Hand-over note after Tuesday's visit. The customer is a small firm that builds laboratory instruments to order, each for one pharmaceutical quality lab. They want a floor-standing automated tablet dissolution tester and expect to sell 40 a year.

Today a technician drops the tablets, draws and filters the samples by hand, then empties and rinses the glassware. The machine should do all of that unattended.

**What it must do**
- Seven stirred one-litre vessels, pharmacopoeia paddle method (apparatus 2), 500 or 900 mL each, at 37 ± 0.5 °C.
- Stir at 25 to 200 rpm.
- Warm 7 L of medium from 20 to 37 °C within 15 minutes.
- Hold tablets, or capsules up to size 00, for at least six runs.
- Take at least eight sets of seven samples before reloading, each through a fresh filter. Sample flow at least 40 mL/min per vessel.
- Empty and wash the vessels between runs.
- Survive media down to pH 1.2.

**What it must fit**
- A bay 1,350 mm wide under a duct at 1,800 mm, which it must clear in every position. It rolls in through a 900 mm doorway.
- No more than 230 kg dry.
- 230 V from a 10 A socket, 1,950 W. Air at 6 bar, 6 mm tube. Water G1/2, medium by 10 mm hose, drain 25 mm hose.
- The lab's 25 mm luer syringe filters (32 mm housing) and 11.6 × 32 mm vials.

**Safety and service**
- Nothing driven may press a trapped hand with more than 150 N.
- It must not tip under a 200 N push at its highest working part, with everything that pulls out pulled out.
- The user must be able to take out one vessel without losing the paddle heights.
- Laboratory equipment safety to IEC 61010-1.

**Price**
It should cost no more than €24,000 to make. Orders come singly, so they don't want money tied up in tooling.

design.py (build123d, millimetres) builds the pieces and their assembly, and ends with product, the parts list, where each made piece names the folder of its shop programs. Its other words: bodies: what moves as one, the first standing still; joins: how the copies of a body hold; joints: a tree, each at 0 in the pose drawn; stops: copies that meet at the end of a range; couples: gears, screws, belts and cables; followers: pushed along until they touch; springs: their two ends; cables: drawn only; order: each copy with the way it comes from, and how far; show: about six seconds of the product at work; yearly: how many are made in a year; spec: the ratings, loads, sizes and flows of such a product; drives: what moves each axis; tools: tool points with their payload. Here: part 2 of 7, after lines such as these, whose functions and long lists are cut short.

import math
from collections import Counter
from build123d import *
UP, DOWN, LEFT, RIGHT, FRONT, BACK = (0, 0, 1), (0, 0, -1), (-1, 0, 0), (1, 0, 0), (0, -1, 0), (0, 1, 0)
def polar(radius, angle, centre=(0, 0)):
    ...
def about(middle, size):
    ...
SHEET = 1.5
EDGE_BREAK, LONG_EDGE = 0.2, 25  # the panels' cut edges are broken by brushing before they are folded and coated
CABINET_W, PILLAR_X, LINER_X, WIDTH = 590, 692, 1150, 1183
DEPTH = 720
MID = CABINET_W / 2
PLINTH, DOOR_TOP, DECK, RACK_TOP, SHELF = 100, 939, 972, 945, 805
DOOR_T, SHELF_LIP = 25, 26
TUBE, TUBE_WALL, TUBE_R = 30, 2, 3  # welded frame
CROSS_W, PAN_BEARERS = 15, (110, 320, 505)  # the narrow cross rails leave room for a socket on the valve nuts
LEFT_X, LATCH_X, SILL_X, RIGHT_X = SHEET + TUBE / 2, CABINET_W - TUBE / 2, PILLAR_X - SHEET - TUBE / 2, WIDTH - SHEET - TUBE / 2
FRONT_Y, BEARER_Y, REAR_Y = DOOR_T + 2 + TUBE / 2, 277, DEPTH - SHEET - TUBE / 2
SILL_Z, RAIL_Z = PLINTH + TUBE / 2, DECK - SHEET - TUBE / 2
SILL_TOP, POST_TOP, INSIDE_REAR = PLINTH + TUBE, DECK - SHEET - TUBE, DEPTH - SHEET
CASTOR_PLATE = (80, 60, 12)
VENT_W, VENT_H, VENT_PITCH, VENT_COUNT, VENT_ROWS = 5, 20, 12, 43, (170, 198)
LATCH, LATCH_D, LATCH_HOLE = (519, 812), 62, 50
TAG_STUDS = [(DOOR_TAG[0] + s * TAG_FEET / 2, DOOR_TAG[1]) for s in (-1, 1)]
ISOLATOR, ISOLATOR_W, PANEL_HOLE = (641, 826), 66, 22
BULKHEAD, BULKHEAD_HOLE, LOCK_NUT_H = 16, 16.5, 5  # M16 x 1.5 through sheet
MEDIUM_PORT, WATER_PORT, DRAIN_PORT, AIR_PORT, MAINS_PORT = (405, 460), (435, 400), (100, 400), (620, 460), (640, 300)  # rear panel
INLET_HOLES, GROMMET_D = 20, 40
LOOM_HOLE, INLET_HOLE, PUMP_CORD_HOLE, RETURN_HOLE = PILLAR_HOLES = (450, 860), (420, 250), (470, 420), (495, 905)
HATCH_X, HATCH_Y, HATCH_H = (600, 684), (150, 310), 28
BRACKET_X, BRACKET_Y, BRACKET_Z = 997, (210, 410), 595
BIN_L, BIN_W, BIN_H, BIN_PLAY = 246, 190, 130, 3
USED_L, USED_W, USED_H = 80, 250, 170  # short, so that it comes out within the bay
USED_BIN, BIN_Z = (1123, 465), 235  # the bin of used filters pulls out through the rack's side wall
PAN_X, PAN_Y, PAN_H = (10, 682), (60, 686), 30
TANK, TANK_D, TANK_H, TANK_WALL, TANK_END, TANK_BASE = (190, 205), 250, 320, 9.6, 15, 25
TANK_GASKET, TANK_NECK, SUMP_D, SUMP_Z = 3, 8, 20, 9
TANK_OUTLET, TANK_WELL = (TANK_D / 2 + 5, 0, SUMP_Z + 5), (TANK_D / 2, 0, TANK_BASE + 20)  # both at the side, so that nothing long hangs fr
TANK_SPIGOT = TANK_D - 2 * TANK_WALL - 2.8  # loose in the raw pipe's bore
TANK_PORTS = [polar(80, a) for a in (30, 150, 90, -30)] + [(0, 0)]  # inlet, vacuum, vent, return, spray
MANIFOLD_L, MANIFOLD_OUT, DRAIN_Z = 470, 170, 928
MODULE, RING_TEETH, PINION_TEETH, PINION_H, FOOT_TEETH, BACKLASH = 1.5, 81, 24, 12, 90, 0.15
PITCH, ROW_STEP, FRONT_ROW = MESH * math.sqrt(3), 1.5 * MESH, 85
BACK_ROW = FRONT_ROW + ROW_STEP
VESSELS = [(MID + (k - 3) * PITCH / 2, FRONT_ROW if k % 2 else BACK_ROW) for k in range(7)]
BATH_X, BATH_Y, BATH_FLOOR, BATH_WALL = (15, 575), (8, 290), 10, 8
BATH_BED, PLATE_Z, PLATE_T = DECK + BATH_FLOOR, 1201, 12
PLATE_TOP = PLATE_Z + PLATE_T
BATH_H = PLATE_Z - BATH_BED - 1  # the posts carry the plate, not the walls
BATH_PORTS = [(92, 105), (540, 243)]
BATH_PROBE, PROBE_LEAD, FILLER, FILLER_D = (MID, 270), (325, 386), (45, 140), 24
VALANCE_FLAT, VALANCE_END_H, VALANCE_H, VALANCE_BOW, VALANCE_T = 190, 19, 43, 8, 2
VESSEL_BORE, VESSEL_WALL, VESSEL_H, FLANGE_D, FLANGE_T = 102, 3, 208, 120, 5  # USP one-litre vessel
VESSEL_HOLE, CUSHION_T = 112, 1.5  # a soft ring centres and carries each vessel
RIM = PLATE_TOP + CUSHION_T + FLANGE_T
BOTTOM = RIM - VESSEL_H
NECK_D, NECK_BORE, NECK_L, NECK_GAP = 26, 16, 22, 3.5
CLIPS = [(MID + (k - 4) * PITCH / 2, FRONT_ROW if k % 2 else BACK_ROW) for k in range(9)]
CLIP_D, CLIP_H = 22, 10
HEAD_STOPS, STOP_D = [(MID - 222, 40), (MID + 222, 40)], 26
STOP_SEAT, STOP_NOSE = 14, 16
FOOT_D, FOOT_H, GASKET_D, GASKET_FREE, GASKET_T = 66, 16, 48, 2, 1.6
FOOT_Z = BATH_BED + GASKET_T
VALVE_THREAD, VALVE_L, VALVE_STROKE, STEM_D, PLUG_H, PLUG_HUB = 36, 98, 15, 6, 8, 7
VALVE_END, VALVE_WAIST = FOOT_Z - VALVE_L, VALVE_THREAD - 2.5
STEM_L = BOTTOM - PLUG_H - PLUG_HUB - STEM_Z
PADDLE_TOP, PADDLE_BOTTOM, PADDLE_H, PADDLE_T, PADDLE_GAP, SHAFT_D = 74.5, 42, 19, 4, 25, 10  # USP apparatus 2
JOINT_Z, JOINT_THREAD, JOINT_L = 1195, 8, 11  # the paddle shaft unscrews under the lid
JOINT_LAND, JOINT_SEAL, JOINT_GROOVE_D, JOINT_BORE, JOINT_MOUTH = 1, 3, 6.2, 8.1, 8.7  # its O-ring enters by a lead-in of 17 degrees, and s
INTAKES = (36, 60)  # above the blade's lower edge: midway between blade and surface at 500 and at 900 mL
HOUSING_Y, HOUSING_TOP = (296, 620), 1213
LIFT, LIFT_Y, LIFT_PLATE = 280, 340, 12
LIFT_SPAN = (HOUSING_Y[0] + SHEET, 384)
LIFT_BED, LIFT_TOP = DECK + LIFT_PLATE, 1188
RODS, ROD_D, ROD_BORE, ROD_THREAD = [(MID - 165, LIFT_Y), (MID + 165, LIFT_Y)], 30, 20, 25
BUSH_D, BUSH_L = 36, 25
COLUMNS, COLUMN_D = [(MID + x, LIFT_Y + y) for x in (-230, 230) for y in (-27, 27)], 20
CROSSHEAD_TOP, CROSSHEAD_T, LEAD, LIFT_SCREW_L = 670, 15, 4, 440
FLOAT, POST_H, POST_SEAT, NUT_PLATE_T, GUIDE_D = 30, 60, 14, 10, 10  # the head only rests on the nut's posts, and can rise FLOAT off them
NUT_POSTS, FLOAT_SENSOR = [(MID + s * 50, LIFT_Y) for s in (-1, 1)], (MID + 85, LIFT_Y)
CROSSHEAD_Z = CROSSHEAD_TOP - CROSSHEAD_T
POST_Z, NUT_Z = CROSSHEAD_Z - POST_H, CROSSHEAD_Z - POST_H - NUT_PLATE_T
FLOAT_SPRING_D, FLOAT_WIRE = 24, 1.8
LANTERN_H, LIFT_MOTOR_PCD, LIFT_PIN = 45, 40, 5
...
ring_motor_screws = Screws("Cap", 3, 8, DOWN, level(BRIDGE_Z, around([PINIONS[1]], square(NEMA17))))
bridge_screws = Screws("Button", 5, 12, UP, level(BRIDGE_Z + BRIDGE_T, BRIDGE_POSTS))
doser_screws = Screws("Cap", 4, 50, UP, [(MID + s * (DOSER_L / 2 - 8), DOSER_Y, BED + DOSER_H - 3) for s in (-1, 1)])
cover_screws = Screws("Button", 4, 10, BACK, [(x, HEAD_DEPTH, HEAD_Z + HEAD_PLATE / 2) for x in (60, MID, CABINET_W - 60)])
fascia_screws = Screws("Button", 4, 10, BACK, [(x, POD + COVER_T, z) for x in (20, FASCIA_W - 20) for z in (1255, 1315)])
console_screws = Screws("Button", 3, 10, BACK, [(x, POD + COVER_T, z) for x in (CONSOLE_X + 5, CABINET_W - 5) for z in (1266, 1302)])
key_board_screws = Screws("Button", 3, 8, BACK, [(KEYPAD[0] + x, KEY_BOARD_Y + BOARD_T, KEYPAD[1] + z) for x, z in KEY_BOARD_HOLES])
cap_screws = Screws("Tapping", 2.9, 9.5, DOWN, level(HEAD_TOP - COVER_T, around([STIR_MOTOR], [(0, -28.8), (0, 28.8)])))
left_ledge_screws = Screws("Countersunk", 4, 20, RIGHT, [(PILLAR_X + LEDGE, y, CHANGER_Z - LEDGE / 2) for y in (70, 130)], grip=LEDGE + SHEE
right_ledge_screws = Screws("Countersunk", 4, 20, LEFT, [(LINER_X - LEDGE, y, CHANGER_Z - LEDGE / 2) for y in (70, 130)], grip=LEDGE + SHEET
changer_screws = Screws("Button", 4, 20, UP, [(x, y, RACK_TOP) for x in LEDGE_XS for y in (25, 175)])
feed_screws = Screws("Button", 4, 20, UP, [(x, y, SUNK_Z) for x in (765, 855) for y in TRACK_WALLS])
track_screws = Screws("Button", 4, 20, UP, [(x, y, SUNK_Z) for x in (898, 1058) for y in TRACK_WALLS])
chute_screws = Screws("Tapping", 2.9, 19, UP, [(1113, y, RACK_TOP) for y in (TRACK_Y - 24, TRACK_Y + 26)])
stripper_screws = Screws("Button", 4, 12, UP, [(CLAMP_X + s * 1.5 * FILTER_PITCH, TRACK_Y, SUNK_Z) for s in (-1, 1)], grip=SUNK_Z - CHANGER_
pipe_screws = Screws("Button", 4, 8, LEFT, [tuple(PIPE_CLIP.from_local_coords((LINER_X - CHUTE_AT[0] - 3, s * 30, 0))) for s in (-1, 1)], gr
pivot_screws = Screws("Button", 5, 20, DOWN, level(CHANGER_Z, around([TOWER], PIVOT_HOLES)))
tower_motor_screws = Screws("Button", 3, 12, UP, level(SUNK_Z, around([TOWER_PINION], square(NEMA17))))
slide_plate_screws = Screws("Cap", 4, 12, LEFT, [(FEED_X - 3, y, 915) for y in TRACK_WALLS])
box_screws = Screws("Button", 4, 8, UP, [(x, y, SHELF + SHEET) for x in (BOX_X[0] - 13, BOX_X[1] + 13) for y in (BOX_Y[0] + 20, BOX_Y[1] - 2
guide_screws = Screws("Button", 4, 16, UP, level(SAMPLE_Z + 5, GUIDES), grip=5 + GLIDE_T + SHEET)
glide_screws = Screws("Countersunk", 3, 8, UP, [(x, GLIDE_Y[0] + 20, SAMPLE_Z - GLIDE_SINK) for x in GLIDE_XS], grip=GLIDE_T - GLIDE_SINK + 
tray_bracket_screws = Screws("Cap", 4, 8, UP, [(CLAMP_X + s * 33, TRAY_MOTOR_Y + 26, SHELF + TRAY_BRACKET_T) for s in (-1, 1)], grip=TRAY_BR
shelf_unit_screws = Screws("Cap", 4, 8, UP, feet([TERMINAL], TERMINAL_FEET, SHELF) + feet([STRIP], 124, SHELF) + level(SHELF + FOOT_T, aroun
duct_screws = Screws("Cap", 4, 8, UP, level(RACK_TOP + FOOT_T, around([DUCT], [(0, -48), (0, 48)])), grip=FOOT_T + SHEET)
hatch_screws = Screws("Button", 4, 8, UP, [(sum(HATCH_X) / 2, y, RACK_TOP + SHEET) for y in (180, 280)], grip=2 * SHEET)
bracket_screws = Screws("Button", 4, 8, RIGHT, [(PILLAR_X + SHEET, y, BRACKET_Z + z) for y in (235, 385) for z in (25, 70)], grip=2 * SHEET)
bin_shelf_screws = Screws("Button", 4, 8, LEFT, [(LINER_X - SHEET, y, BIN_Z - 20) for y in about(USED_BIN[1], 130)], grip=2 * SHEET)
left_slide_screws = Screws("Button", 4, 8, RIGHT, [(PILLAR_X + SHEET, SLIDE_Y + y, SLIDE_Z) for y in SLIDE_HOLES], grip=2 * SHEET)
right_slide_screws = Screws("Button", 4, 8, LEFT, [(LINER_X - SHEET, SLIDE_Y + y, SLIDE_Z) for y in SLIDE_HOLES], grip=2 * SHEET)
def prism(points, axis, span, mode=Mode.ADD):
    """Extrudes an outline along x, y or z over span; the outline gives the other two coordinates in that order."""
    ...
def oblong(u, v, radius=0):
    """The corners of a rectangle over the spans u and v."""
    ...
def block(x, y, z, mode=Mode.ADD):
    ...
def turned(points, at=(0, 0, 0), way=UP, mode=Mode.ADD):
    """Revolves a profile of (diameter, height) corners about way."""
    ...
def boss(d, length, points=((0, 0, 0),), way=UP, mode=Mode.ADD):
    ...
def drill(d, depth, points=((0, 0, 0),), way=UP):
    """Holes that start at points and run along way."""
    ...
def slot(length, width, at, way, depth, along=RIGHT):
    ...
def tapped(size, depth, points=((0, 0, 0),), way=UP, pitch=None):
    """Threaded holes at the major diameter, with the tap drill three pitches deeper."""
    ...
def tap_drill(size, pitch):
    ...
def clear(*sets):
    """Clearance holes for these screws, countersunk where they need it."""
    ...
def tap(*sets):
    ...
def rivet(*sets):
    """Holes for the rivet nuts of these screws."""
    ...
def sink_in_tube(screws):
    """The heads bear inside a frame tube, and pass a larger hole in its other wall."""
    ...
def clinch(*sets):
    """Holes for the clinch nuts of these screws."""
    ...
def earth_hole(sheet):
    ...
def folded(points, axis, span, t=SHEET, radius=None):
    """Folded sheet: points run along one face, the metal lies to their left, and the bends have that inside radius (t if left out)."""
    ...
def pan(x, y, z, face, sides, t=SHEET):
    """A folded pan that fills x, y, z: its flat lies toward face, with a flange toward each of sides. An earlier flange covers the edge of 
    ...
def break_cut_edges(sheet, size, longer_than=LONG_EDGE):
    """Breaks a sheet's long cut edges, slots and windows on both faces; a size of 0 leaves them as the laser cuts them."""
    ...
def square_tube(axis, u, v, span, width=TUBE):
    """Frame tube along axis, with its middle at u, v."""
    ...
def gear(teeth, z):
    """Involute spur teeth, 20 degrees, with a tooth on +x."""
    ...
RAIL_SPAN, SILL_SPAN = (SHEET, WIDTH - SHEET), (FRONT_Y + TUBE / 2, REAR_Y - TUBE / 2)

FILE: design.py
POST_SPAN, TOP_SPAN, TOP_RAIL_SPAN = (SILL_TOP, POST_TOP), (LEFT_X + TUBE / 2, LATCH_X - TUBE / 2), (FRONT_Y - TUBE / 2, INSIDE_REAR - 2)
FRAME = {
    "Front rail": ("x", FRONT_Y, SILL_Z, RAIL_SPAN),
    "Rear rail": ("x", REAR_Y, SILL_Z, RAIL_SPAN),
    "Left sill": ("y", LEFT_X, SILL_Z, SILL_SPAN),
    "Pillar sill": ("y", SILL_X, SILL_Z, SILL_SPAN),
    "Right sill": ("y", RIGHT_X, SILL_Z, SILL_SPAN),
    "Hinge post": ("z", LEFT_X, FRONT_Y, POST_SPAN),
    "Latch post": ("z", LATCH_X, FRONT_Y, POST_SPAN),
    "Corner post": ("z", LEFT_X, REAR_Y, POST_SPAN),
    "Rear post": ("z", LATCH_X, REAR_Y, POST_SPAN),
    "Rack front post": ("z", RIGHT_X, FRONT_Y, POST_SPAN),
    "Rack rear post": ("z", RIGHT_X, REAR_Y, POST_SPAN),
    "Left top rail": ("y", LEFT_X, RAIL_Z, TOP_RAIL_SPAN),
    "Right top rail": ("y", LATCH_X, RAIL_Z, TOP_RAIL_SPAN),
    "Bearer": ("x", BEARER_Y, RAIL_Z, TOP_SPAN),
}


def make_front_rail():
    with BuildPart() as part:
        square_tube(*FRAME["Front rail"])
        rivet(rack_floor_screws)
    return part.part


def make_rear_rail():
    with BuildPart() as part:
        square_tube(*FRAME["Rear rail"])
        rivet(rack_floor_screws, rear_panel_screws)
    return part.part


def make_left_sill():
    with BuildPart() as part:
        square_tube(*FRAME["Left sill"])
        rivet(pan_screws)
    return part.part


def make_pillar_sill():
    with BuildPart() as part:
        square_tube(*FRAME["Pillar sill"])
        rivet(pan_screws, pillar_foot_screws)
    return part.part


def make_right_sill():
    with BuildPart() as part:
        square_tube(*FRAME["Right sill"])
    return part.part


def make_hinge_post():
    with BuildPart() as part:
        square_tube(*FRAME["Hinge post"])
        rivet(left_panel_screws, hinge_post_screws)
    return part.part


def make_latch_post():
    with BuildPart() as part:
        square_tube(*FRAME["Latch post"])
        sink_in_tube(pillar_post_screws)
        rivet(door_switch_screws, strainer_screws)
    return part.part


def make_corner_post():
    with BuildPart() as part:
        square_tube(*FRAME["Corner post"])
        rivet(left_panel_screws, rear_panel_screws, earth_screw)
    return part.part


def make_rear_post():
    with BuildPart() as part:
        square_tube(*FRAME["Rear post"])
        rivet(rear_panel_screws)
    return part.part


def make_rack_front_post():
    with BuildPart() as part:
        square_tube(*FRAME["Rack front post"])
        rivet(wall_screws, liner_screws, shelf_right_screws)
    return part.part


def make_rack_rear_post():
    with BuildPart() as part:
        square_tube(*FRAME["Rack rear post"])
        rivet(wall_screws, liner_screws, shelf_right_screws, rear_panel_screws)
    return part.part


def make_left_top_rail():
    with BuildPart() as part:
        square_tube(*FRAME["Left top rail"])
        rivet(lift_base_screws, bay_screws, housing_foot_screws)
        sink_in_tube(post_rear_screws)
    return part.part


def make_right_top_rail():
    with BuildPart() as part:
        square_tube(*FRAME["Right top rail"])
        rivet(lift_base_screws, bay_screws, housing_foot_screws)
        sink_in_tube(post_rear_screws)
    return part.part


def make_cross_rail():
    with BuildPart() as part:
        square_tube("x", 0, 0, TOP_SPAN, CROSS_W)
    return part.part


def make_pan_bearer():  # under the drip pan and its units
    with BuildPart() as part:
        square_tube("x", 0, 0, (LEFT_X + TUBE / 2, SILL_X - TUBE / 2), CROSS_W)
    return part.part


def make_bearer():
    with BuildPart() as part:
        square_tube(*FRAME["Bearer"])
        rivet(manifold_screws)
    return part.part


def make_castor_plate():
    with BuildPart() as part:
        prism(oblong(about(0, CASTOR_PLATE[0]), about(0, CASTOR_PLATE[1]), 5), "z", (0, CASTOR_PLATE[2]))
        tapped(12, CASTOR_PLATE[2])
    return part.part


# ================================================================ cabinet and rack
def vents(middle, rows, y):
    with BuildSketch(Plane.XZ.offset(-y)) as slots:
        with Locations(*[(middle, z) for z in rows]), GridLocations(VENT_PITCH, 0, VENT_COUNT, 1):
            SlotOverall(VENT_H, VENT_W, rotation=90)
    extrude(slots.sketch, SHEET, dir=BACK, mode=Mode.SUBTRACT)


def make_door(edge=EDGE_BREAK):
    with BuildPart() as part:
        pan((0, CABINET_W - SHEET), (0, DOOR_T), (PLINTH, DOOR_TOP), FRONT, (LEFT, RIGHT, UP, DOWN))
        vents(MID, VENT_ROWS, 0)
        drill(LATCH_HOLE + 0.5, SHEET, [(LATCH[0], 0, LATCH[1])], BACK)
        clinch(hinge_door_screws)
        drill(4, SHEET, level(DOOR_TOP, TAG_STUDS), DOWN)
        earth_hole("Door")
        break_cut_edges(part, edge)
    return part.part


def make_deck(edge=EDGE_BREAK):
    with BuildPart() as part:
        pan((0, CABINET_W), (0, DEPTH), (DOOR_TOP + 2, DECK), UP, (FRONT, BACK, LEFT))
        drill(VALVE_THREAD + 1, SHEET, level(DECK, VESSELS), DOWN)
        drill(BULKHEAD_HOLE + 0.5, SHEET, level(DECK, BATH_PORTS), DOWN)
        prism(oblong(about(MID, 400), about(LIFT_Y, 64), 10), "z", (DECK - SHEET, DECK), Mode.SUBTRACT)  # for the lift
        prism(oblong(about(MID, SLOT_L), about(CABLE_SLOT, SLOT_W), 5), "z", (DECK - SHEET, DECK), Mode.SUBTRACT)  # cable way
        clear(post_front_screws, post_rear_screws, lift_base_screws, bay_screws, housing_foot_screws)
        earth_hole("Deck")
        break_cut_edges(part, edge)
    return part.part


def make_left_panel(edge=EDGE_BREAK):
    with BuildPart() as part:
        prism(oblong((FRONT_Y - TUBE / 2, INSIDE_REAR), (PLINTH, DOOR_TOP), 2), "x", (0, SHEET))
        clear(left_panel_screws, hinge_post_screws)
        earth_hole("Left panel")
        break_cut_edges(part, edge)
    return part.part


def make_rear_panel(edge=EDGE_BREAK):
    with BuildPart() as part:
        prism(oblong((0, WIDTH), (PLINTH, DOOR_TOP), 2), "y", (INSIDE_REAR, DEPTH))
        vents(MID, (800,), INSIDE_REAR)
        drill(BULKHEAD_HOLE, SHEET, [(x, DEPTH, z) for x, z in (AIR_PORT, MEDIUM_PORT)], FRONT)
        prism(oblong(about(MAINS_PORT[0], 27.5), about(MAINS_PORT[1], 20), 2), "y", (INSIDE_REAR, DEPTH), Mode.SUBTRACT)  # IEC 60320 C14
        drill(21.5, SHEET, [(WATER_PORT[0], DEPTH, WATER_PORT[1])], FRONT)  # G1/2
        drill(27, SHEET, [(DRAIN_PORT[0], DEPTH, DRAIN_PORT[1])], FRONT)  # G3/4
        clear(rear_panel_screws)
        clinch(inlet_screws)
        earth_hole("Rear panel")
        break_cut_edges(part, edge)
    return part.part


def make_pillar(edge=EDGE_BREAK):
    with BuildPart() as part:
        folded([(CABINET_W, FRONT_Y + 15), (CABINET_W, 0), (PILLAR_X, 0), (PILLAR_X, INSIDE_REAR)], "z", (PLINTH, RACK_TOP - 2 * SHEET))
        folded([(PILLAR_X, POST_TOP - 10), (PILLAR_X, RACK_TOP), (CABINET_W + 2, RACK_TOP)], "y", (2 * SHEET, INSIDE_REAR))
        block((CABINET_W + 2 * SHEET + 1, PILLAR_X - 2 * SHEET - 1), (0, SHEET), (RACK_TOP - 2 * SHEET, RACK_TOP))
        for y in POST_YS:  # the base rails pass
            block((CABINET_W, PILLAR_X), about(y, TUBE + 2), (PLINTH, SILL_TOP + 1), Mode.SUBTRACT)
        drill(PANEL_HOLE + 0.5, SHEET, [(ISOLATOR[0], 0, ISOLATOR[1])], BACK)
        drill(GROMMET_D, SHEET, [(PILLAR_X, y, z) for y, z in PILLAR_HOLES], LEFT)
        drill(20, SHEET, [(*DUCT, RACK_TOP)], DOWN)
        earth_hole("Pillar")
        clear(pillar_foot_screws)
        clinch(pillar_post_screws, shelf_left_screws, left_ledge_screws, left_slide_screws, bracket_screws, duct_screws, hatch_screws)
        break_cut_edges(part, edge)
    return part.part


def bin_opening():
    prism(oblong(about(USED_BIN[1], USED_W + 2 * BIN_PLAY), (BIN_Z - 1, BIN_Z + USED_H + BIN_PLAY), 2), "x", (LINER_X, WIDTH), Mode.SUBTRACT)


def make_rack_wall(edge=EDGE_BREAK):
    with BuildPart() as part:
        pan((LINER_X, WIDTH), (0, INSIDE_REAR), (PLINTH, RACK_TOP), RIGHT, (FRONT, UP))
        clear(wall_screws)
        bin_opening()
        break_cut_edges(part, edge, longer_than=WIDTH - LINER_X)
    return part.part


def make_rack_liner(edge=EDGE_BREAK):
    with BuildPart() as part:
        prism(oblong((2, INSIDE_REAR), (SILL_TOP + 1, RACK_TOP - 2), 2), "x", (LINER_X, LINER_X + SHEET))
        clear(liner_screws, shelf_right_screws)
        clinch(right_ledge_screws, right_slide_screws, pipe_screws, bin_shelf_screws)
        bin_opening()
        break_cut_edges(part, edge)
    return part.part


def make_shelf(edge=EDGE_BREAK):
    with BuildPart() as part:
        pan((PILLAR_X, LINER_X), (0, INSIDE_REAR - 0.5), (SHELF - SHELF_LIP, SHELF), UP, (FRONT, BACK, LEFT, RIGHT))
        pipe_y = CHUTE_AT[1] + (CHUTE_AT[2] - SHELF) * math.tan(math.radians(CHUTE_SLOPE))
        slot(60, PIPE_D + 4, (CHUTE_AT[0], pipe_y, SHELF), DOWN, SHEET, BACK)
        drill(GROMMET_D, SHEET, [(*TUBE_RISER, SHELF)], DOWN)
        drill(BULKHEAD_HOLE, SHEET, [(*AIR_FILTER, SHELF)], DOWN)
        clear(shelf_left_screws, shelf_right_screws)
        clinch(box_screws, guide_screws, glide_screws, shelf_unit_screws, tray_bracket_screws)
        break_cut_edges(part, edge, longer_than=SHELF_LIP)
    return part.part


def make_rack_floor(edge=EDGE_BREAK):
    with BuildPart() as part:
        prism(oblong((PILLAR_X + 1, LINER_X - 1), (FRONT_Y - TUBE / 2, INSIDE_REAR - 0.5), 2), "z", (SILL_TOP, SILL_TOP + SHEET))
        clear(rack_floor_screws)
        break_cut_edges(part, edge)
    return part.part


def make_drip_pan():  # its corner seams are welded shut, its studs are tight, and its four screws go in with thread sealant
    with BuildPart() as part:
        pan(PAN_X, PAN_Y, (SILL_TOP, SILL_TOP + PAN_H), DOWN, (FRONT, BACK, LEFT, RIGHT))
        clear(pan_screws)
        drill(4, SHEET, level(SILL_TOP, PAN_STUDS))
    return part.part


def make_hatch():
    with BuildPart() as part:
        pan(HATCH_X, HATCH_Y, (RACK_TOP, RACK_TOP + HATCH_H), DOWN, (FRONT, BACK, LEFT, RIGHT))
        clear(hatch_screws)
    return part.part


def make_hatch_lid():
    with BuildPart() as part:
        width, length = HATCH_X[1] - HATCH_X[0], HATCH_Y[1] - HATCH_Y[0]
        prism(oblong(about(0, width), about(0, length), 2), "z", (0, 3))
        prism(oblong(about(0, width - 4), about(0, length - 4), 2), "z", (-3, 0))
        slot(44, 18, (0, -15, 3), DOWN, 6, BACK)
    return part.part


def make_bin_bracket():  # the bin on it holds fresh filters
    with BuildPart() as part:
        folded([(PILLAR_X, BRACKET_Z + 85), (PILLAR_X, BRACKET_Z - SHEET), (BRACKET_X, BRACKET_Z - SHEET)], "y", (BRACKET_Y[0] + 2 * SHEET, BRACKET_Y[1] - 2 * SHEET))
        pan((PILLAR_X + 10, BRACKET_X), BRACKET_Y, (BRACKET_Z - 35, BRACKET_Z), UP, (FRONT, BACK))
        for y in (BRACKET_Y[0], BRACKET_Y[1] - SHEET):  # heels that bear on the pillar
            block((PILLAR_X, PILLAR_X + 10), (y, y + SHEET), (BRACKET_Z - 35, BRACKET_Z - 6))
        clear(bracket_screws)
    return part.part


def make_bin_shelf():  # its rim guides and stops the bin
    with BuildPart() as part:
        pan((USED_BIN[0] - USED_L / 2 - 2 * SHEET, LINER_X - 10), about(USED_BIN[1], USED_W + 2 * BIN_PLAY + 2), (BIN_Z - SHEET, BIN_Z + 25), DOWN, (FRONT, BACK, LEFT))
        folded([(LINER_X, BIN_Z - 32), (LINER_X, BIN_Z), (LINER_X - 20, BIN_Z)], "y", about(USED_BIN[1], USED_W))
        clear(bin_shelf_screws)
    return part.part


def make_tank_shell():
    with BuildPart() as part:
        boss(TANK_D, TANK_H - TANK_BASE - TANK_GASKET - TANK_END)
        drill(TANK_D - 2 * TANK_WALL, TANK_H)
        tapped(10, TANK_WALL + 1, [(*TANK_WELL[:2], TANK_WELL[2] - TANK_BASE)], LEFT, 1)
    return part.part


def make_tank_floor():  # dished to a sump, which empties through the rim
    with BuildPart() as part:
        top = TANK_BASE + 2
        turned([(0, 0), (TANK_D + 10, 0), (TANK_D + 10, TANK_BASE), (TANK_SPIGOT, TANK_BASE), (TANK_SPIGOT, top), (TANK_SPIGOT - 4, top), (SUMP_D, SUMP_Z + 11), (SUMP_D, SUMP_Z), (0, SUMP_Z)])
        drill(tap_drill(10, 1), TANK_OUTLET[0] - SUMP_D / 2 + 2, [TANK_OUTLET], LEFT)
        tapped(10, 10, [TANK_OUTLET], LEFT, 1)
    return part.part


def make_tank_lid():  # uncoupled and lifted by 35, it comes out through the door; the vacuum draws it onto its gasket
    with BuildPart() as part:
        boss(TANK_D + 10, TANK_END)
        boss(TANK_SPIGOT, TANK_NECK, way=DOWN)
        tapped(10, TANK_END + TANK_NECK, level(-TANK_NECK, TANK_PORTS), pitch=1)
    return part.part


def make_tank_gasket():
    with BuildPart() as part:
        boss(TANK_D + 4, TANK_GASKET)
        drill(TANK_SPIGOT, TANK_GASKET)
    return part.part


# ================================================================ bath
def make_bath_floor():
    with BuildPart() as part:
        block(BATH_X, BATH_Y, (DECK, BATH_BED))
        drill(VALVE_THREAD + 0.5, BATH_FLOOR, level(DECK, VESSELS))
        drill(BULKHEAD_HOLE, BATH_FLOOR, level(DECK, BATH_PORTS))
    return part.part


def make_bath_wall():
    with BuildPart() as part:
        block(about(0, BATH_X[1] - BATH_X[0]), (0, BATH_WALL), (0, BATH_H))
    return part.part


def make_bath_end():
    with BuildPart() as part:
        block((0, BATH_WALL), (0, BATH_Y[1] - BATH_Y[0] - 2 * BATH_WALL), (0, BATH_H))
    return part.part


def make_bath_post():
    with BuildPart() as part:
        height = PLATE_Z - DECK
        turned([(0, 0), (9, 0), (10, 0.5), (10, height - 0.5), (9, height), (0, height)])
        tapped(5, 13)
        tapped(5, 13, [(0, 0, height)], DOWN)
    return part.part


def bow(offset):
    """The bowed front of the vessel plate in plan, that far behind the face of the valance."""
    return [(0, offset), (MID - VALANCE_FLAT / 2, offset - VALANCE_BOW), (MID + VALANCE_FLAT / 2, offset - VALANCE_BOW), (CABINET_W, offset)]


def make_vessel_plate():
    with BuildPart() as part:
        front = bow(VALANCE_T)
        prism([(0, front[0][1] + 0.5, 2), *front[1:3], (CABINET_W, front[3][1] + 0.5, 2), (CABINET_W, BATH_Y[1] + 2, 4), (0, BATH_Y[1] + 2, 4)], "z", (PLATE_Z, PLATE_TOP))
        drill(VESSEL_HOLE, PLATE_T, level(PLATE_Z, VESSELS))
        drill(STOP_SEAT, PLATE_T, level(PLATE_Z, HEAD_STOPS))
        tapped(12, PLATE_T, [(*BATH_PROBE, PLATE_Z)], pitch=1)
        tapped(4, PLATE_T, level(PLATE_Z, CLIPS))
        drill(FILLER_D, PLATE_T, [(*FILLER, PLATE_Z)])
        drill(6.5, PLATE_T, plate_screws.points, DOWN)  # the closing head centres the plate by the stops' noses; these are tightened with the head raised again
        tap(valance_screws)
    return part.part


def make_valance(edge=EDGE_BREAK):
    with BuildPart() as part:
        folded(bow(0), "z", (PLATE_TOP - VALANCE_H, PLATE_TOP), VALANCE_T)
        for end, crease in ((-1, MID - VALANCE_FLAT / 2 - 2), (CABINET_W + 1, MID + VALANCE_FLAT / 2 + 2)):
            prism([(end, PLATE_TOP - VALANCE_END_H), (end, PLATE_TOP - VALANCE_H), (crease, PLATE_TOP - VALANCE_H)], "y", (-2 * VALANCE_BOW, VALANCE_BOW), Mode.SUBTRACT)
        clear(valance_screws)
        break_cut_edges(part, edge)
    return part.part


def make_vessel_clip():  # a thick flange only sinks into its soft ring
    with BuildPart() as part:
        waist, step = round(PITCH - FLANGE_D - 1.4), CUSHION_T + FLANGE_T + 0.3
        turned([(4.5, 0), (waist, 0), (waist, step), (CLIP_D, step), (CLIP_D, CLIP_H - 0.5), (CLIP_D - 1, CLIP_H), (8.96, CLIP_H), (4.5, CLIP_H - 2.23)])
    return part.part


def make_head_stop():
    """Sets the paddles' height; its nose enters the head plate and centres the shafts in the vessels."""
    with BuildPart() as part:
        height, seat, nose = HEAD_Z - PLATE_TOP, STOP_SEAT + 0.08, STOP_NOSE - 0.2
        turned([(0, -10), (seat - 1, -10), (seat, -9), (seat, 0), (STOP_D, 0), (STOP_D, height - 1), (STOP_D - 2, height), (nose, height), (nose, height + 4), (nose - 5, height + 9), (0, height + 9)])
    return part.part

def make_valve_body():
    """The foot under a vessel. Its shank passes the bath floor and the deck; the cylinder screws into its end."""
    with BuildPart() as part:
        seat, port = BOTTOM - NECK_L - FOOT_Z, DRAIN_Z - FOOT_Z
        turned([(0, -VALVE_L), (31, -VALVE_L), (33, 1 - VALVE_L), (33, -32), (VALVE_THREAD, -30.5), (VALVE_THREAD, -4), (VALVE_WAIST, -4), (VALVE_WAIST, 0), (FOOT_D, 0), (FOOT_D, FOOT_H - 2), (FOOT_D - 4, FOOT_H), (0, FOOT_H)])
        turned([(0, seat - NECK_GAP), (NECK_D + 0.4, seat - NECK_GAP), (NECK_D + 0.4, seat + 4), (NECK_D + 3.2, seat + 4), (NECK_D + 3.2, seat + 6.6), (NECK_D + 0.4, seat + 6.6), (NECK_D + 0.4, FOOT_H - 1), (NECK_D + 2.4, FOOT_H), (0, FOOT_H)], mode=Mode.SUBTRACT)
        drill(NECK_BORE + 1, seat - port + 7, [(0, 0, seat)], DOWN)
        drill(STEM_D + 0.2, VALVE_L, way=DOWN)
        drill(12, 33, [(0, 0, -VALVE_L)])
        tapped(16, 13, [(0, 0, -VALVE_L)], pitch=1.5)
        tapped(10, 12, [(0, 16.5, port)], FRONT, pitch=1)
        drill(3, 12, [(0, -16.5, 23 - VALVE_L)], BACK)  # vents the room under the stem seal, and shows a leak
        drill(4, 6, [(s * 24, 0, FOOT_H) for s in (-1, 1)], DOWN)  # a pin spanner holds it while its nut is tightened
    return part.part


def make_valve_gasket():
    with BuildPart() as part:
        boss(GASKET_D, GASKET_FREE)
        drill(VALVE_WAIST, GASKET_FREE)
    return part.part


def make_valve_stem():  # screwed to the cylinder's rod on the bench, by a pin in its cross hole; its cone leads it through the seal
    with BuildPart() as part:
        turned([(0, -7), (3.2, -7), (4, -6.6), (4, -1.5), (3, -1.5), (3, 0), (STEM_D, 0), (STEM_D, STEM_L - 2), (STEM_D - 1.2, STEM_L), (3, STEM_L), (3, STEM_L + 1.2), (4, STEM_L + 1.2), (4, STEM_L + 9.6), (3.2, STEM_L + 10), (0, STEM_L + 10)])
        drill(2, STEM_D, [(0, -STEM_D / 2, STEM_L - 6)], BACK)
    return part.part


def make_valve_plug():  # lies flush with the vessel's bottom
    with BuildPart() as part:
        d = NECK_BORE - 0.2
        turned([(0, -PLUG_HUB), (9, -PLUG_HUB), (9, 0), (d - 2, 0), (d, 1), (d, 2.8), (12.8, 2.8), (12.8, 5.4), (d, 5.4), (d, PLUG_H + 0.6), (0, PLUG_H + 0.6)])
        tapped(4, 11, [(0, 0, -PLUG_HUB)])
    return part.part


# ================================================================ lift and electrical bay
def make_lift_base():
    with BuildPart() as part:
        prism(oblong((LEFT_X - 2, LATCH_X + 2), LIFT_SPAN, 4), "z", (DECK, LIFT_BED))
        drill(BUSH_D, LIFT_PLATE, level(DECK, RODS))
        drill(24, LIFT_PLATE, [(MID, LIFT_Y, DECK)])
        drill(28, 8, [(MID, LIFT_Y, LIFT_BED)], DOWN)  # 6001 bearing
        tapped(12, LIFT_PLATE, [(*TOP_SENSOR, DECK)], pitch=1)
        clear(lift_base_screws, column_foot_screws, lift_motor_screws)
        tap(housing_front_screws)
    return part.part


def make_lift_top():
    with BuildPart() as part:
        prism(oblong(about(MID, 490), about(LIFT_Y, 80), 10), "z", (LIFT_TOP, LIFT_TOP + LIFT_PLATE))
        drill(BUSH_D, LIFT_PLATE, level(LIFT_TOP, RODS))
        drill(56, LIFT_PLATE, [(MID, LIFT_Y, LIFT_TOP)])  # the lift motor's brake reaches through
        tapped(12, LIFT_PLATE, [(*HOME_SENSOR, LIFT_TOP)], pitch=1)
        clear(column_top_screws)
    return part.part


def make_lift_column():
    with BuildPart() as part:
        height = LIFT_TOP - LIFT_BED
        turned([(0, 0), (COLUMN_D - 1, 0), (COLUMN_D, 0.5), (COLUMN_D, height - 0.5), (COLUMN_D - 1, height), (0, height)])
        tapped(6, 16)
        tapped(6, 16, [(0, 0, height)], DOWN)
    return part.part


def make_lift_rod():
    """Hollow, for the head's wires or tubes; a lock nut holds each end."""
    with BuildPart() as part:
        length = HEAD_Z - CROSSHEAD_TOP
        end = [(ROD_BORE, -23), (ROD_BORE + 1.4, -24), (ROD_THREAD - 2, -24), (ROD_THREAD, -23), (ROD_THREAD, 0), (ROD_D - 1, 0), (ROD_D, 0.5)]
        turned(end + [(d, length - z) for d, z in reversed(end)])
    return part.part


def make_crosshead():
    with BuildPart() as part:
        prism(oblong(about(MID, 380), about(LIFT_Y, 56), 12), "z", (CROSSHEAD_Z, CROSSHEAD_TOP))
        drill(ROD_THREAD + 0.2, CROSSHEAD_T, level(CROSSHEAD_Z, RODS))
        drill(22, CROSSHEAD_T, [(MID, LIFT_Y, CROSSHEAD_Z)])
        tapped(8, CROSSHEAD_T, level(CROSSHEAD_Z, [*NUT_POSTS, FLOAT_SENSOR]))
    return part.part


def make_nut_plate():
    """The nut can only push the head up. Two springs carry 110 N of the head's 225 N, so what is caught under it takes 115 N at most before the crosshead leaves the posts and the sensor stops the motor."""
    with BuildPart() as part:
        prism(oblong((MID - 68, FLOAT_SENSOR[0] + 15), about(LIFT_Y, 56), 12), "z", (NUT_Z, POST_Z))
        drill(28.2, NUT_PLATE_T, [(MID, LIFT_Y, NUT_Z)])
        drill(POST_SEAT, NUT_PLATE_T, level(NUT_Z, NUT_POSTS))
        tapped(5, NUT_PLATE_T, [(x, y, NUT_Z) for x, y, z in lift_nut_screws.points])
        tapped(12, NUT_PLATE_T, [(*FLOAT_SENSOR, NUT_Z)], pitch=1)
    return part.part


def make_nut_post():  # carries the crosshead, guides a spring, and slides on a shoulder screw
    with BuildPart() as part:
        bore, seat, low = GUIDE_D + 0.2, POST_SEAT + 0.08, 0.5 - NUT_PLATE_T
        turned([(bore, low), (seat - 1, low), (seat, low + 1), (seat, 0), (19, 0), (19, POST_H - 1), (18, POST_H), (bore, POST_H)])
    return part.part


def make_float_spring():
    with BuildPart() as part:
        boss(FLOAT_SPRING_D, POST_H)
        drill(FLOAT_SPRING_D - 2 * FLOAT_WIRE, POST_H)
    return part.part


def make_lantern():
    with BuildPart() as part:
        turned([(25, 0), (54, 0), (55, 0.5), (55, LANTERN_H - 0.5), (54, LANTERN_H), (28.1, LANTERN_H), (28.1, LANTERN_H - 3), (25, LANTERN_H - 3)])
        drill(5.5, LANTERN_H, [(*polar(LIFT_MOTOR_PCD / 2, a), 0) for a in (45, 135, 225, 315)])
        drill(8, 20, [(0, 27.5, 28)], FRONT)  # for the key of the coupling's set screw
    return part.part


def make_lift_coupling():
    with BuildPart() as part:
        turned([(12, 0), (16, 0), (16, 1), (22, 1), (22, 37.5), (21, 38), (12, 38)])
        drill(LIFT_PIN, 22, [(-11, 0, 9)], RIGHT)
        tapped(4, 6, [(0, 11, 28)], FRONT)
    return part.part


def make_electrical_plate():
    with BuildPart() as part:
        left, right, foot = LEFT_X - 4, LATCH_X + 4, 24
        folded([(left, DECK), (left + foot, DECK), (left + foot, BAY_Z - 2), (right - foot, BAY_Z - 2), (right - foot, DECK), (right, DECK)], "y", BAY_Y, 2)
        clear(bay_screws)
        clinch(bay_unit_screws)
        earth_hole("Electrical plate")
        drill(4.2, 2, level(BAY_Z, around([BOARD_AT], BOARD_HOLES)), DOWN)
    return part.part


def make_controller_board():
    with BuildPart() as part:
        block(about(0, BOARD_SIZE[0]), about(0, BOARD_SIZE[1]), (0, BOARD_T))
        drill(3.2, BOARD_T, level(0, BOARD_HOLES))
    return part.part


def make_rear_housing(edge=EDGE_BREAK):
    with BuildPart() as part:
        front, rear = HOUSING_Y
        folded([(rear + 24, DECK + SHEET), (rear, DECK + SHEET), (rear, HOUSING_TOP), (front, HOUSING_TOP), (front, DECK + 0.5)], "x", (0, CABINET_W))
        drill(ROD_D + 6, SHEET, level(HOUSING_TOP, RODS), DOWN)
        drill(18, SHEET, [(*HOME_SENSOR, HOUSING_TOP)], DOWN)
        drill(10, SHEET, [(*PROBE_LEAD, HOUSING_TOP)], DOWN)
        vents(MID, (1020, 1170), rear - SHEET)
        prism(oblong(SERVICE_X, SERVICE_Y, 6), "z", (HOUSING_TOP - SHEET, HOUSING_TOP), Mode.SUBTRACT)
        clear(housing_front_screws, housing_foot_screws, side_top_screws, side_front_screws, side_rear_screws)
        clinch(service_screws)
        earth_hole("Rear housing")
        break_cut_edges(part, edge)
    return part.part


SERVICE_PLAN = oblong((SERVICE_X[0] - SERVICE_RIM, SERVICE_X[1] + SERVICE_RIM), (SERVICE_Y[0] - SERVICE_RIM, SERVICE_Y[1] + SERVICE_RIM), 5)


def make_service_lid(edge=EDGE_BREAK):
    """Over the breaker, the supply and the controller board."""
    with BuildPart() as part:
        prism(SERVICE_PLAN, "z", (SERVICE_Z, SERVICE_Z + SHEET))
        clear(service_screws)
        earth_hole("Service lid")
        break_cut_edges(part, edge)
    return part.part


def make_service_gasket():  # closed-cell foam: it keeps spills out of the bay
    with BuildPart() as part:
        prism(SERVICE_PLAN, "z", (HOUSING_TOP, HOUSING_TOP + FOAM_FREE))
        prism(oblong(SERVICE_X, SERVICE_Y, 6), "z", (HOUSING_TOP, HOUSING_TOP + FOAM_FREE), Mode.SUBTRACT)
        clear(service_screws)
    return part.part


def make_housing_side(edge=EDGE_BREAK):
    with BuildPart() as part:
        half, low, top = (HOUSING_Y[1] - HOUSING_Y[0]) / 2 - SHEET, LIFT_BED + 8, HOUSING_TOP - SHEET
        pan((0, 22), (-half, half), (low, top - 2 * SHEET), LEFT, (FRONT, BACK))
        block((0, SHEET), (2 * SHEET - half, half - 2 * SHEET), (DECK + 0.5, low))
        folded([(22, top), (0, top), (0, low)], "y", (2 * SHEET + 1 - half, half - 2 * SHEET - 1))
        drill(CLINCH[4][0], SHEET, [(SIDE_XS[0], y, top) for y in (-100, 100)], DOWN)
        drill(CLINCH[4][0], 2 * half, [(SIDE_XS[0], -half, SIDE_Z)], BACK)
        break_cut_edges(part, edge)
    return part.part


# ================================================================ head
def make_head_plate():
    with BuildPart() as part:
        prism(oblong((COVER_T + 0.5, CABINET_W - COVER_T - 0.5), (POD + COVER_T + 0.5, HEAD_DEPTH - COVER_T), 4), "z", (HEAD_Z, BED))
        drill(HUB_SPIGOT, HEAD_PLATE, level(HEAD_Z, VESSELS))
        drill(POCKET_D + 1, HEAD_PLATE, level(HEAD_Z, around(VESSELS, [CHUTE])))
        drill(18, HEAD_PLATE, [(x, RISER_Y, HEAD_Z) for x, y in VESSELS])
        drill(ROD_THREAD + 0.2, HEAD_PLATE, level(HEAD_Z, RODS))
        drill(STOP_NOSE, HEAD_PLATE, level(HEAD_Z, HEAD_STOPS))
        tapped(4, HEAD_PLATE, level(HEAD_Z, PINIONS[0::2] + around(VESSELS, LID_HOLES) + [p[:2] for p in doser_screws.points]))
        tapped(5, HEAD_PLATE, level(HEAD_Z, MOTOR_POSTS + BRIDGE_POSTS))
        tapped(6, HEAD_PLATE, level(HEAD_Z, FRONT_IDLERS + KNOBS))
        clear(hub_screws)
        tap(cover_screws)
    return part.part


def make_head_cover(edge=EDGE_BREAK):
    with BuildPart() as part:
        pan((0, CABINET_W), (POD, HEAD_DEPTH), (HEAD_Z, HEAD_TOP), UP, (FRONT, BACK, LEFT, RIGHT), COVER_T)
        drill(UNION_HOLE, COVER_T, level(HEAD_TOP, VESSELS), DOWN)
        drill(BULKHEAD_HOLE, COVER_T, level(HEAD_TOP, [HEAD_SOCKET, VENT_GLAND]), DOWN)
        drill(INLET_THREAD + 0.5, COVER_T, level(HEAD_TOP, around(VESSELS, [polar(POCKET_R, LOAD_ANGLE)])), DOWN)
        drill(10, COVER_T, level(HEAD_TOP, around(VESSELS, [(SAMPLE_HOLE, 0)])), DOWN)
        drill(6.6, COVER_T, level(HEAD_TOP, KNOBS), DOWN)
        drill(48, COVER_T, [(*STIR_MOTOR, HEAD_TOP)], DOWN)
        drill(BULKHEAD_HOLE, COVER_T, [(CABINET_W, *SIDE_KNOB)], LEFT)
        prism(oblong(about(KEYPAD[0] + KEY_BOARD_PLUG[0], 60), about(KEYPAD[1], 40), 5), "y", (POD, POD + COVER_T), Mode.SUBTRACT)  # for the keypad's plug
        clear(cover_screws, fascia_screws, console_screws, cap_screws)
        break_cut_edges(part, edge, longer_than=HEAD_TOP - HEAD_Z)  # the rim; the corner seams close on themselves
    return part.part


def make_fascia():
    with BuildPart() as part:
        prism(oblong((0, FASCIA_W), (HEAD_Z, HEAD_TOP), 2), "y", (0, POD))
        tap(fascia_screws)
    return part.part


def key_sketch(plane, play):
    with BuildSketch(plane) as sketch:
        with Locations(*KEYS):
            RectangleRounded(KEY_W + 2 * play, KEY_H + 2 * play, 2 + play)
    return sketch.sketch


def make_console():
    with BuildPart() as part:
        prism(oblong((CONSOLE_X, CABINET_W), (HEAD_Z, HEAD_TOP), 2), "y", (0, POD))
        prism(oblong(about(KEYPAD[0], KEY_BOARD_SIZE[0] - 20), about(KEYPAD[1], 71), 5), "y", (CONSOLE_WALL, POD), Mode.SUBTRACT)
        prism(oblong(about(KEYPAD[0], KEY_BOARD_SIZE[0] + 4), about(KEYPAD[1], KEY_BOARD_SIZE[1] + 4), 5), "y", (KEY_BOARD_Y, POD), Mode.SUBTRACT)
        extrude(key_sketch(Plane((KEYPAD[0], 0, KEYPAD[1]), RIGHT, FRONT), 0.3), CONSOLE_WALL, dir=BACK, mode=Mode.SUBTRACT)
        x, z = around([KEYPAD], [DISPLAY])[0]
        prism(oblong(about(x, DISPLAY_SIZE[0] + 1), about(z, DISPLAY_SIZE[1] + 1), 2.3), "y", (0, CONSOLE_WALL), Mode.SUBTRACT)
        tap(console_screws, key_board_screws)
    return part.part


def make_keypad_film():
    with BuildPart() as part:
        prism(oblong(about(0, KEYPAD_SIZE[0]), about(0, KEYPAD_SIZE[1]), 3), "z", (0, 0.5))
        extrude(key_sketch(Plane.XY, 0.3), 0.5, mode=Mode.SUBTRACT)
        prism(oblong(about(DISPLAY[0], DISPLAY_SIZE[0]), about(DISPLAY[1], DISPLAY_SIZE[1]), 2), "z", (0, 0.5), Mode.SUBTRACT)
    return part.part


def make_key_mat():
    """Keys on a thin web, each over a switch of the keypad board; the board presses its feet and holds it against the console."""
    with BuildPart() as part:
        prism([(-90, -35.2), (96, -35.2), (96, 35.2), (-2, 35.2), (-2, -22), (-90, -22)], "z", (-0.8, 0))
        extrude(key_sketch(Plane.XY, 0), CONSOLE_WALL + 1.5, taper=1)
        boss(4, KEY_BOARD_Y - CONSOLE_WALL + 0.3, level(0, KEY_MAT_FEET), DOWN)
    return part.part


def make_keypad_board():
    with BuildPart() as part:
        block(about(0, KEY_BOARD_SIZE[0]), about(0, KEY_BOARD_SIZE[1]), (0, BOARD_T))
        drill(3.2, BOARD_T, level(0, KEY_BOARD_HOLES))
    return part.part


def make_motor_cap():
    with BuildPart() as part:
        turned([(0, CAP_H - 2.5), (49, CAP_H - 2.5), (49, 0), (CAP_D, 0), (CAP_D, CAP_H, 2), (0, CAP_H)])
        turned([(0, 26), (26, 26), (26, 34), (6, 49), (0, 49)], (0, 0, 17), RIGHT)
        drill(2.3, 9, [(0, -28.8, 0), (0, 28.8, 0)])
    return part.part


def make_spindle_hub():  # the magazine turns on it, under its flange
    with BuildPart() as part:
        flange = RING_H + 0.5
        turned([(0, -8), (HUB_SPIGOT - 1.1, -8), (HUB_SPIGOT - 0.1, -7.5), (HUB_SPIGOT - 0.1, 0), (HUB_D, 0), (HUB_D, flange), (HUB_FLANGE, flange), (HUB_FLANGE, flange + 2.5), (34, flange + 2.5), (34, HUB_H - 0.5), (33, HUB_H), (0, HUB_H)])
        turned([(0, -8), (BEARING_D + 1, -8), (SEAT_BORE, -7.5), (SEAT_BORE, 0), (21, 0), (21, HUB_H - BEARING_W), (SEAT_BORE, HUB_H - BEARING_W), (SEAT_BORE, HUB_H - 0.3), (BEARING_D + 0.6, HUB_H), (0, HUB_H)], mode=Mode.SUBTRACT)
        tapped(4, 12, level(0, HUB_HOLES))
    return part.part


def make_spindle():  # a wave washer presses both inner rings and their sleeve against its collar
    with BuildPart() as part:
        top = COLLAR_Z + COLLAR_H - SPINDLE_Z
        turned([(SHAFT_D + 0.05, -2.5), (17.5, -2.5), (17.5, 0), (SEAT_D, 0), (SEAT_D, BEARING_W + 1), (SPINDLE_D - 0.02, BEARING_W + 1.5), (SPINDLE_D - 0.02, top + 1), (SPINDLE_D - 1, top + 1.5), (SHAFT_D + 0.05, top + 1.5)])
        drill(4.2, SPINDLE_D / 2, [(0, -SPINDLE_D / 2, top - COLLAR_H / 2)], BACK)
    return part.part


def make_bearing_sleeve():
    with BuildPart() as part:
        boss(18, HUB_H - BEARING_W)
        drill(SPINDLE_D + 0.1, HUB_H)
    return part.part


def make_shaft_collar():  # its screw passes the spindle and sets the paddle's height
    with BuildPart() as part:
        turned([(SPINDLE_D + 0.05, 0), (25, 0), (26, 0.5), (26, COLLAR_H - 0.5), (25, COLLAR_H), (SPINDLE_D + 0.05, COLLAR_H)])
        tapped(4, 7, [(0, -13, COLLAR_H / 2)], BACK)
    return part.part


def make_stirrer_shaft():
    """Hollow: samples leave at the top. It stays in its spindle, so the paddle comes back to its height against the shoulder."""
    with BuildPart() as part:
        length = SHAFT_TOP - JOINT_Z
        joint = [(4, -JOINT_L), (JOINT_THREAD - 1.4, -JOINT_L), (JOINT_THREAD, 0.7 - JOINT_L), (JOINT_THREAD, -JOINT_SEAL)]
        groove = [(JOINT_GROOVE_D, -JOINT_SEAL), (JOINT_GROOVE_D, -JOINT_LAND), (JOINT_THREAD, -JOINT_LAND), (JOINT_THREAD, 0)]
        turned([*joint, *groove, (SHAFT_D, 0), (SHAFT_D, length - 13), (SEAL_D, length - 13), (SEAL_D, length - 1.8), (SEAL_D - 1, length), (4, length)])
    return part.part


def make_paddle_shaft():
    """Unscrews by hand to free the vessel; stirring tightens it. Samples enter through one cross hole, and a screw shuts the other."""
    with BuildPart() as part:
        length = JOINT_Z - BOTTOM - PADDLE_GAP
        turned([(4, 0), (SHAFT_D, 0), (SHAFT_D, length), (4, length)])
        turned([(0, 0), (JOINT_MOUTH, 0), (JOINT_BORE, JOINT_LAND), (JOINT_BORE, JOINT_SEAL), (0, JOINT_SEAL)], (0, 0, length), DOWN, Mode.SUBTRACT)
        tapped(JOINT_THREAD, JOINT_L + 1, [(0, 0, length)], DOWN, 1)
        block(about(0, SHAFT_D), about(0, PADDLE_T + 0.1), (0, PADDLE_H), Mode.SUBTRACT)
        drill(3, SHAFT_D / 2, [(0, -SHAFT_D / 2, z) for z in INTAKES], BACK)
    return part.part


def make_paddle():
    with BuildPart() as part:
        with BuildSketch(Plane.XZ):
            with BuildLine():
                Polyline((PADDLE_TOP / 2, PADDLE_H), (-PADDLE_TOP / 2, PADDLE_H))
                RadiusArc((-PADDLE_TOP / 2, PADDLE_H), (-PADDLE_BOTTOM / 2, 0), -41.5)
                Line((-PADDLE_BOTTOM / 2, 0), (PADDLE_BOTTOM / 2, 0))
                RadiusArc((PADDLE_BOTTOM / 2, 0), (PADDLE_TOP / 2, PADDLE_H), -41.5)
            make_face()
        extrude(amount=PADDLE_T / 2, both=True)
    return part.part


def make_vessel_lid():
    with BuildPart() as part:
        shoulder, groove = RIM + 1.5 - HEAD_Z, (WIPER_Z - LID_H, WIPER_Z + WIPER_T + 0.2 - LID_H)
        spigot = [(LID_SPIGOT - 3, -LID_H), (LID_SPIGOT, 1.5 - LID_H), (LID_SPIGOT, groove[0]), (WIPER_BORE, groove[0]), (WIPER_BORE, groove[1]), (LID_SPIGOT, groove[1]), (LID_SPIGOT, shoulder)]
        turned([(11, -LID_H), *spigot, (LID_D, shoulder), (LID_D, 0), (19, 0), (19, -5), (11, -5)])
        drill(POCKET_D + 1, LID_H, [(*CHUTE, 0)], DOWN)
        drill(4.5, LID_H, level(0, LID_HOLES), DOWN)
        drill(8, 4.5, level(0, HUB_HOLES), DOWN)  # for the heads of the hub's screws
        tapped(6, 8, level(-LID_H, NOZZLES))
        drill(3, LID_H - 5, level(-LID_H, NOZZLES))
        ports = [(x, LID_D / 2, NOZZLE_PORT_Z - HEAD_Z) for x, y in NOZZLES]
        drill(3, LID_D / 2 - 33, ports, FRONT)
        tapped(5, 9, ports, FRONT)
        drill(3, LID_H - 5, [(*LID_VENT, -LID_H)])  # the vessel breathes to the room, under the head
        drill(3, LID_D / 2 + LID_VENT[0] + 2, [(-LID_D / 2, LID_VENT[1], NOZZLE_PORT_Z - HEAD_Z)], RIGHT)
    return part.part


def make_lid_ring():  # a thin wiper that keeps the spray in, and slides into the glass with about 3 N
    with BuildPart() as part:
        boss(WIPER_D, WIPER_T)
        drill(WIPER_BORE, WIPER_T)
    return part.part


def make_sampling_union():
    """Seals the top of a hollow shaft and leads its sample into a fixed tube. Its reamed bore centres it on the shaft; a soft grommet lets it float in the cover and keeps it from turning."""
    with BuildPart() as part:
        turned([(0, -8), (UNION_SHANK - 1, -8), (UNION_SHANK + 1, -6), (UNION_SHANK + 1, -4), (UNION_SHANK, -4), (UNION_SHANK, 2), (24, 2), (24, 8), (13, 13.5), (13, UNION_H), (0, UNION_H)])
        drill(SEAL_D + 0.1, 20, [(0, 0, -8)])
        drill(10, 4, [(0, 0, -8)])
        tapped(UNF[0], 7, [(0, 0, UNION_H)], DOWN, UNF[1])
        tapped(5, 11.5, [UNION_PORT], -UNION_WAY)
    return part.part


def make_tablet_inlet():
    with BuildPart() as part:
        length = HEAD_TOP - BED - POCKET_H - 1
        turned([(POCKET_D, -length), (POCKET_D + 2.6, -length), (POCKET_D + 3.6, 0.5 - length), (POCKET_D + 3.6, -11), (INLET_THREAD - 2, -11), (INLET_THREAD, -10), (INLET_THREAD, -2), (INLET_THREAD - 2, -2), (INLET_THREAD - 2, 0), (INLET_THREAD + 5, 0), (INLET_THREAD + 5, 2), (POCKET_D + 2, 2), (POCKET_D, 1)])
    return part.part


def cassette_plan(play, outside):
    """A ring sector about +x that lies that far inside a magazine's window."""
    half, side = POCKET_STEP * CASSETTE_POCKETS / 2, SPOKE / 2 + play
    with BuildSketch() as sketch:
        with BuildLine():
            arcs = [ThreePointArc(*[polar(r, s * (half - math.degrees(math.asin(side / r)))) for s in (-1, 0, 1)]) for r in (WINDOW_R[0] + play, outside)]
            for end in (0, 1):
                Line(arcs[0] @ end, arcs[1] @ end)
        make_face()
        fillet(sketch.vertices(), 3.5)
    return sketch.sketch


def make_magazine():  # two windows for cassettes and a blank; after each drop it turns back until the blank shuts the chute
    with BuildPart() as part:
        gear(RING_TEETH, (0, RING_H))
        drill(HUB_D + 0.3, RING_H)
        for angle in CASSETTE_ANGLES:
            extrude(Rot(0, 0, angle) * cassette_plan(0, WINDOW_R[1]), RING_H, dir=UP, mode=Mode.SUBTRACT)
        drill(4.5, RING_H, [(*polar(HOME_R, HOME_ANGLE - LOAD_ANGLE), 0)])
    return part.part


def make_magazine_cassette():
    """Hangs by its lip. With the cover off it lifts out under the belt to be washed, and the tablets' track is wiped through the empty window."""
    with BuildPart() as part:
        lip = RING_H - CASSETTE_PLAY
        extrude(cassette_plan(CASSETTE_PLAY, WINDOW_R[1] - CASSETTE_PLAY), lip, dir=UP)
        extrude(Pos(0, 0, lip) * cassette_plan(CASSETTE_PLAY, CASSETTE_LIP), POCKET_H - RING_H, dir=UP)
        drill(POCKET_D, POCKET_H, [(*polar(POCKET_R, POCKET_STEP * k - CASSETTE_ANGLES[0]), 0) for k in range(CASSETTE_POCKETS)])
    return part.part


def make_idler_gear():
    with BuildPart() as part:
        gear(PINION_TEETH, (0, RING_H - 0.5))
        drill(10.1, RING_H)
    return part.part


def make_pinion():
    with BuildPart() as part:
        gear(PINION_TEETH, (0, PINION_H))
        boss(22, 9, [(0, 0, PINION_H)])
        drill(5, 21)
        tapped(4, 9, [(*polar(11, -97.5), 16.5)], (*polar(1, 82.5), 0))
    return part.part


def make_gear_bush():
    with BuildPart() as part:
        turned([(4.5, 0), (9.4, 0), (10, 0.3), (10, RING_H), (16, RING_H), (16, RING_H + 2), (4.5, RING_H + 2)])
    return part.part


def make_stepper_bridge():
    with BuildPart() as part:
        post_y, motor_y = BRIDGE_POSTS[0][1], PINIONS[1][1]
        half = [(22, motor_y - 24, 5), (58, post_y - 9, 5), (78, post_y - 9, 5), (78, post_y + 12, 5), (26, motor_y + 23, 5)]
        prism([(MID + x, *rest) for x, *rest in half] + [(MID - x, *rest) for x, *rest in reversed(half)], "z", (BRIDGE_Z, BRIDGE_Z + BRIDGE_T))
        drill(22.3, BRIDGE_T, [(*PINIONS[1], BRIDGE_Z)])
        tapped(5, BRIDGE_T, [(*RING_SENSOR, BRIDGE_Z)], pitch=0.5)
        clear(bridge_screws, ring_motor_screws)
    return part.part


def make_motor_plate():  # it slides forward under its four screws to tension the belt
    with BuildPart() as part:
        top = MOTOR_PLATE_Z + MOTOR_PLATE_T
        prism(oblong(about(MID, 84), (BACK_ROW - 9, MOTOR_POSTS[-1][1] + 11), 6), "z", (MOTOR_PLATE_Z, top))
        drill(22.2, MOTOR_PLATE_T, [(*STIR_MOTOR, top)], DOWN)
        for point in motor_plate_screws.points:
            slot(11.5, 5.5, point, DOWN, MOTOR_PLATE_T, BACK)
        clear(stir_motor_screws)
        tap(rear_idler_screws)
    return part.part


# ================================================================ filter changer
CHANNEL_PLACES = [polar(CHANNEL_R, 360 * k / CHANNELS) for k in range(CHANNELS)]


def make_ledge():
    with BuildPart() as part:
        block((PILLAR_X, PILLAR_X + LEDGE), (10, 190), (CHANGER_Z - LEDGE, CHANGER_Z))
        clear(left_ledge_screws)
        tapped(4, LEDGE, [(x, y, CHANGER_Z) for x, y, z in changer_screws.points[:2]], DOWN)
    return part.part

def make_changer_plate():
    with BuildPart() as part:
        prism(oblong((PILLAR_X + 0.5, LINER_X - 0.5), (0, CHANGER_Y), 2), "z", (CHANGER_Z, RACK_TOP))
        drill(BUSH_OD, CHANGER_T, [(*DROP, CHANGER_Z)])
        drill(22.3, CHANGER_T, [(*TOWER_PINION, CHANGER_Z)])
        drill(8.5, CHANGER_T, [(x, TRACK_Y, CHANGER_Z) for x in FILTER_X])
        prism(oblong(about(CLAMP_X, 96), about(CLAMP_Y + 1, 38), 4), "z", (CHANGER_Z, RACK_TOP), Mode.SUBTRACT)
        tapped(6, CHANGER_T, [(*PLATE_GRIP, CHANGER_Z)])
        tapped(5, CHANGER_T, level(CHANGER_Z, GUARD_POSTS))
        tapped(8, CHANGER_T, [(*TOWER_SENSOR, CHANGER_Z)], pitch=1)
        clear(changer_screws, feed_screws, track_screws, chute_screws, pivot_screws, tower_motor_screws, stripper_screws)
        drill(8.2, CHANGER_T, feed_screws.points + track_screws.points + stripper_screws.points)
        drill(6.2, CHANGER_T, tower_motor_screws.points)
    return part.part


def make_feed_block():
    with BuildPart() as part:
        block((FEED_X, TRACK_X[0]), about(TRACK_Y, TRACK_W), (FEED_Z, CHANGER_Z))
        block((FEED_X, TRACK_X[0]), about(TRACK_Y, FILTER_D + 0.9), (TRACK_FLOOR, CHANGER_Z), Mode.SUBTRACT)
        prism(oblong((CARRIER_X - 4.5, TRACK_X[0] + 10), about(TRACK_Y, 8.4), 4.15), "z", (FEED_Z, TRACK_FLOOR), Mode.SUBTRACT)
        drill(BUSH_OD + 0.2, CHANGER_Z - BUSH_Z, [(*DROP, BUSH_Z)])  # backs the bush's cheeks
        tap(feed_screws, slide_plate_screws)
    return part.part
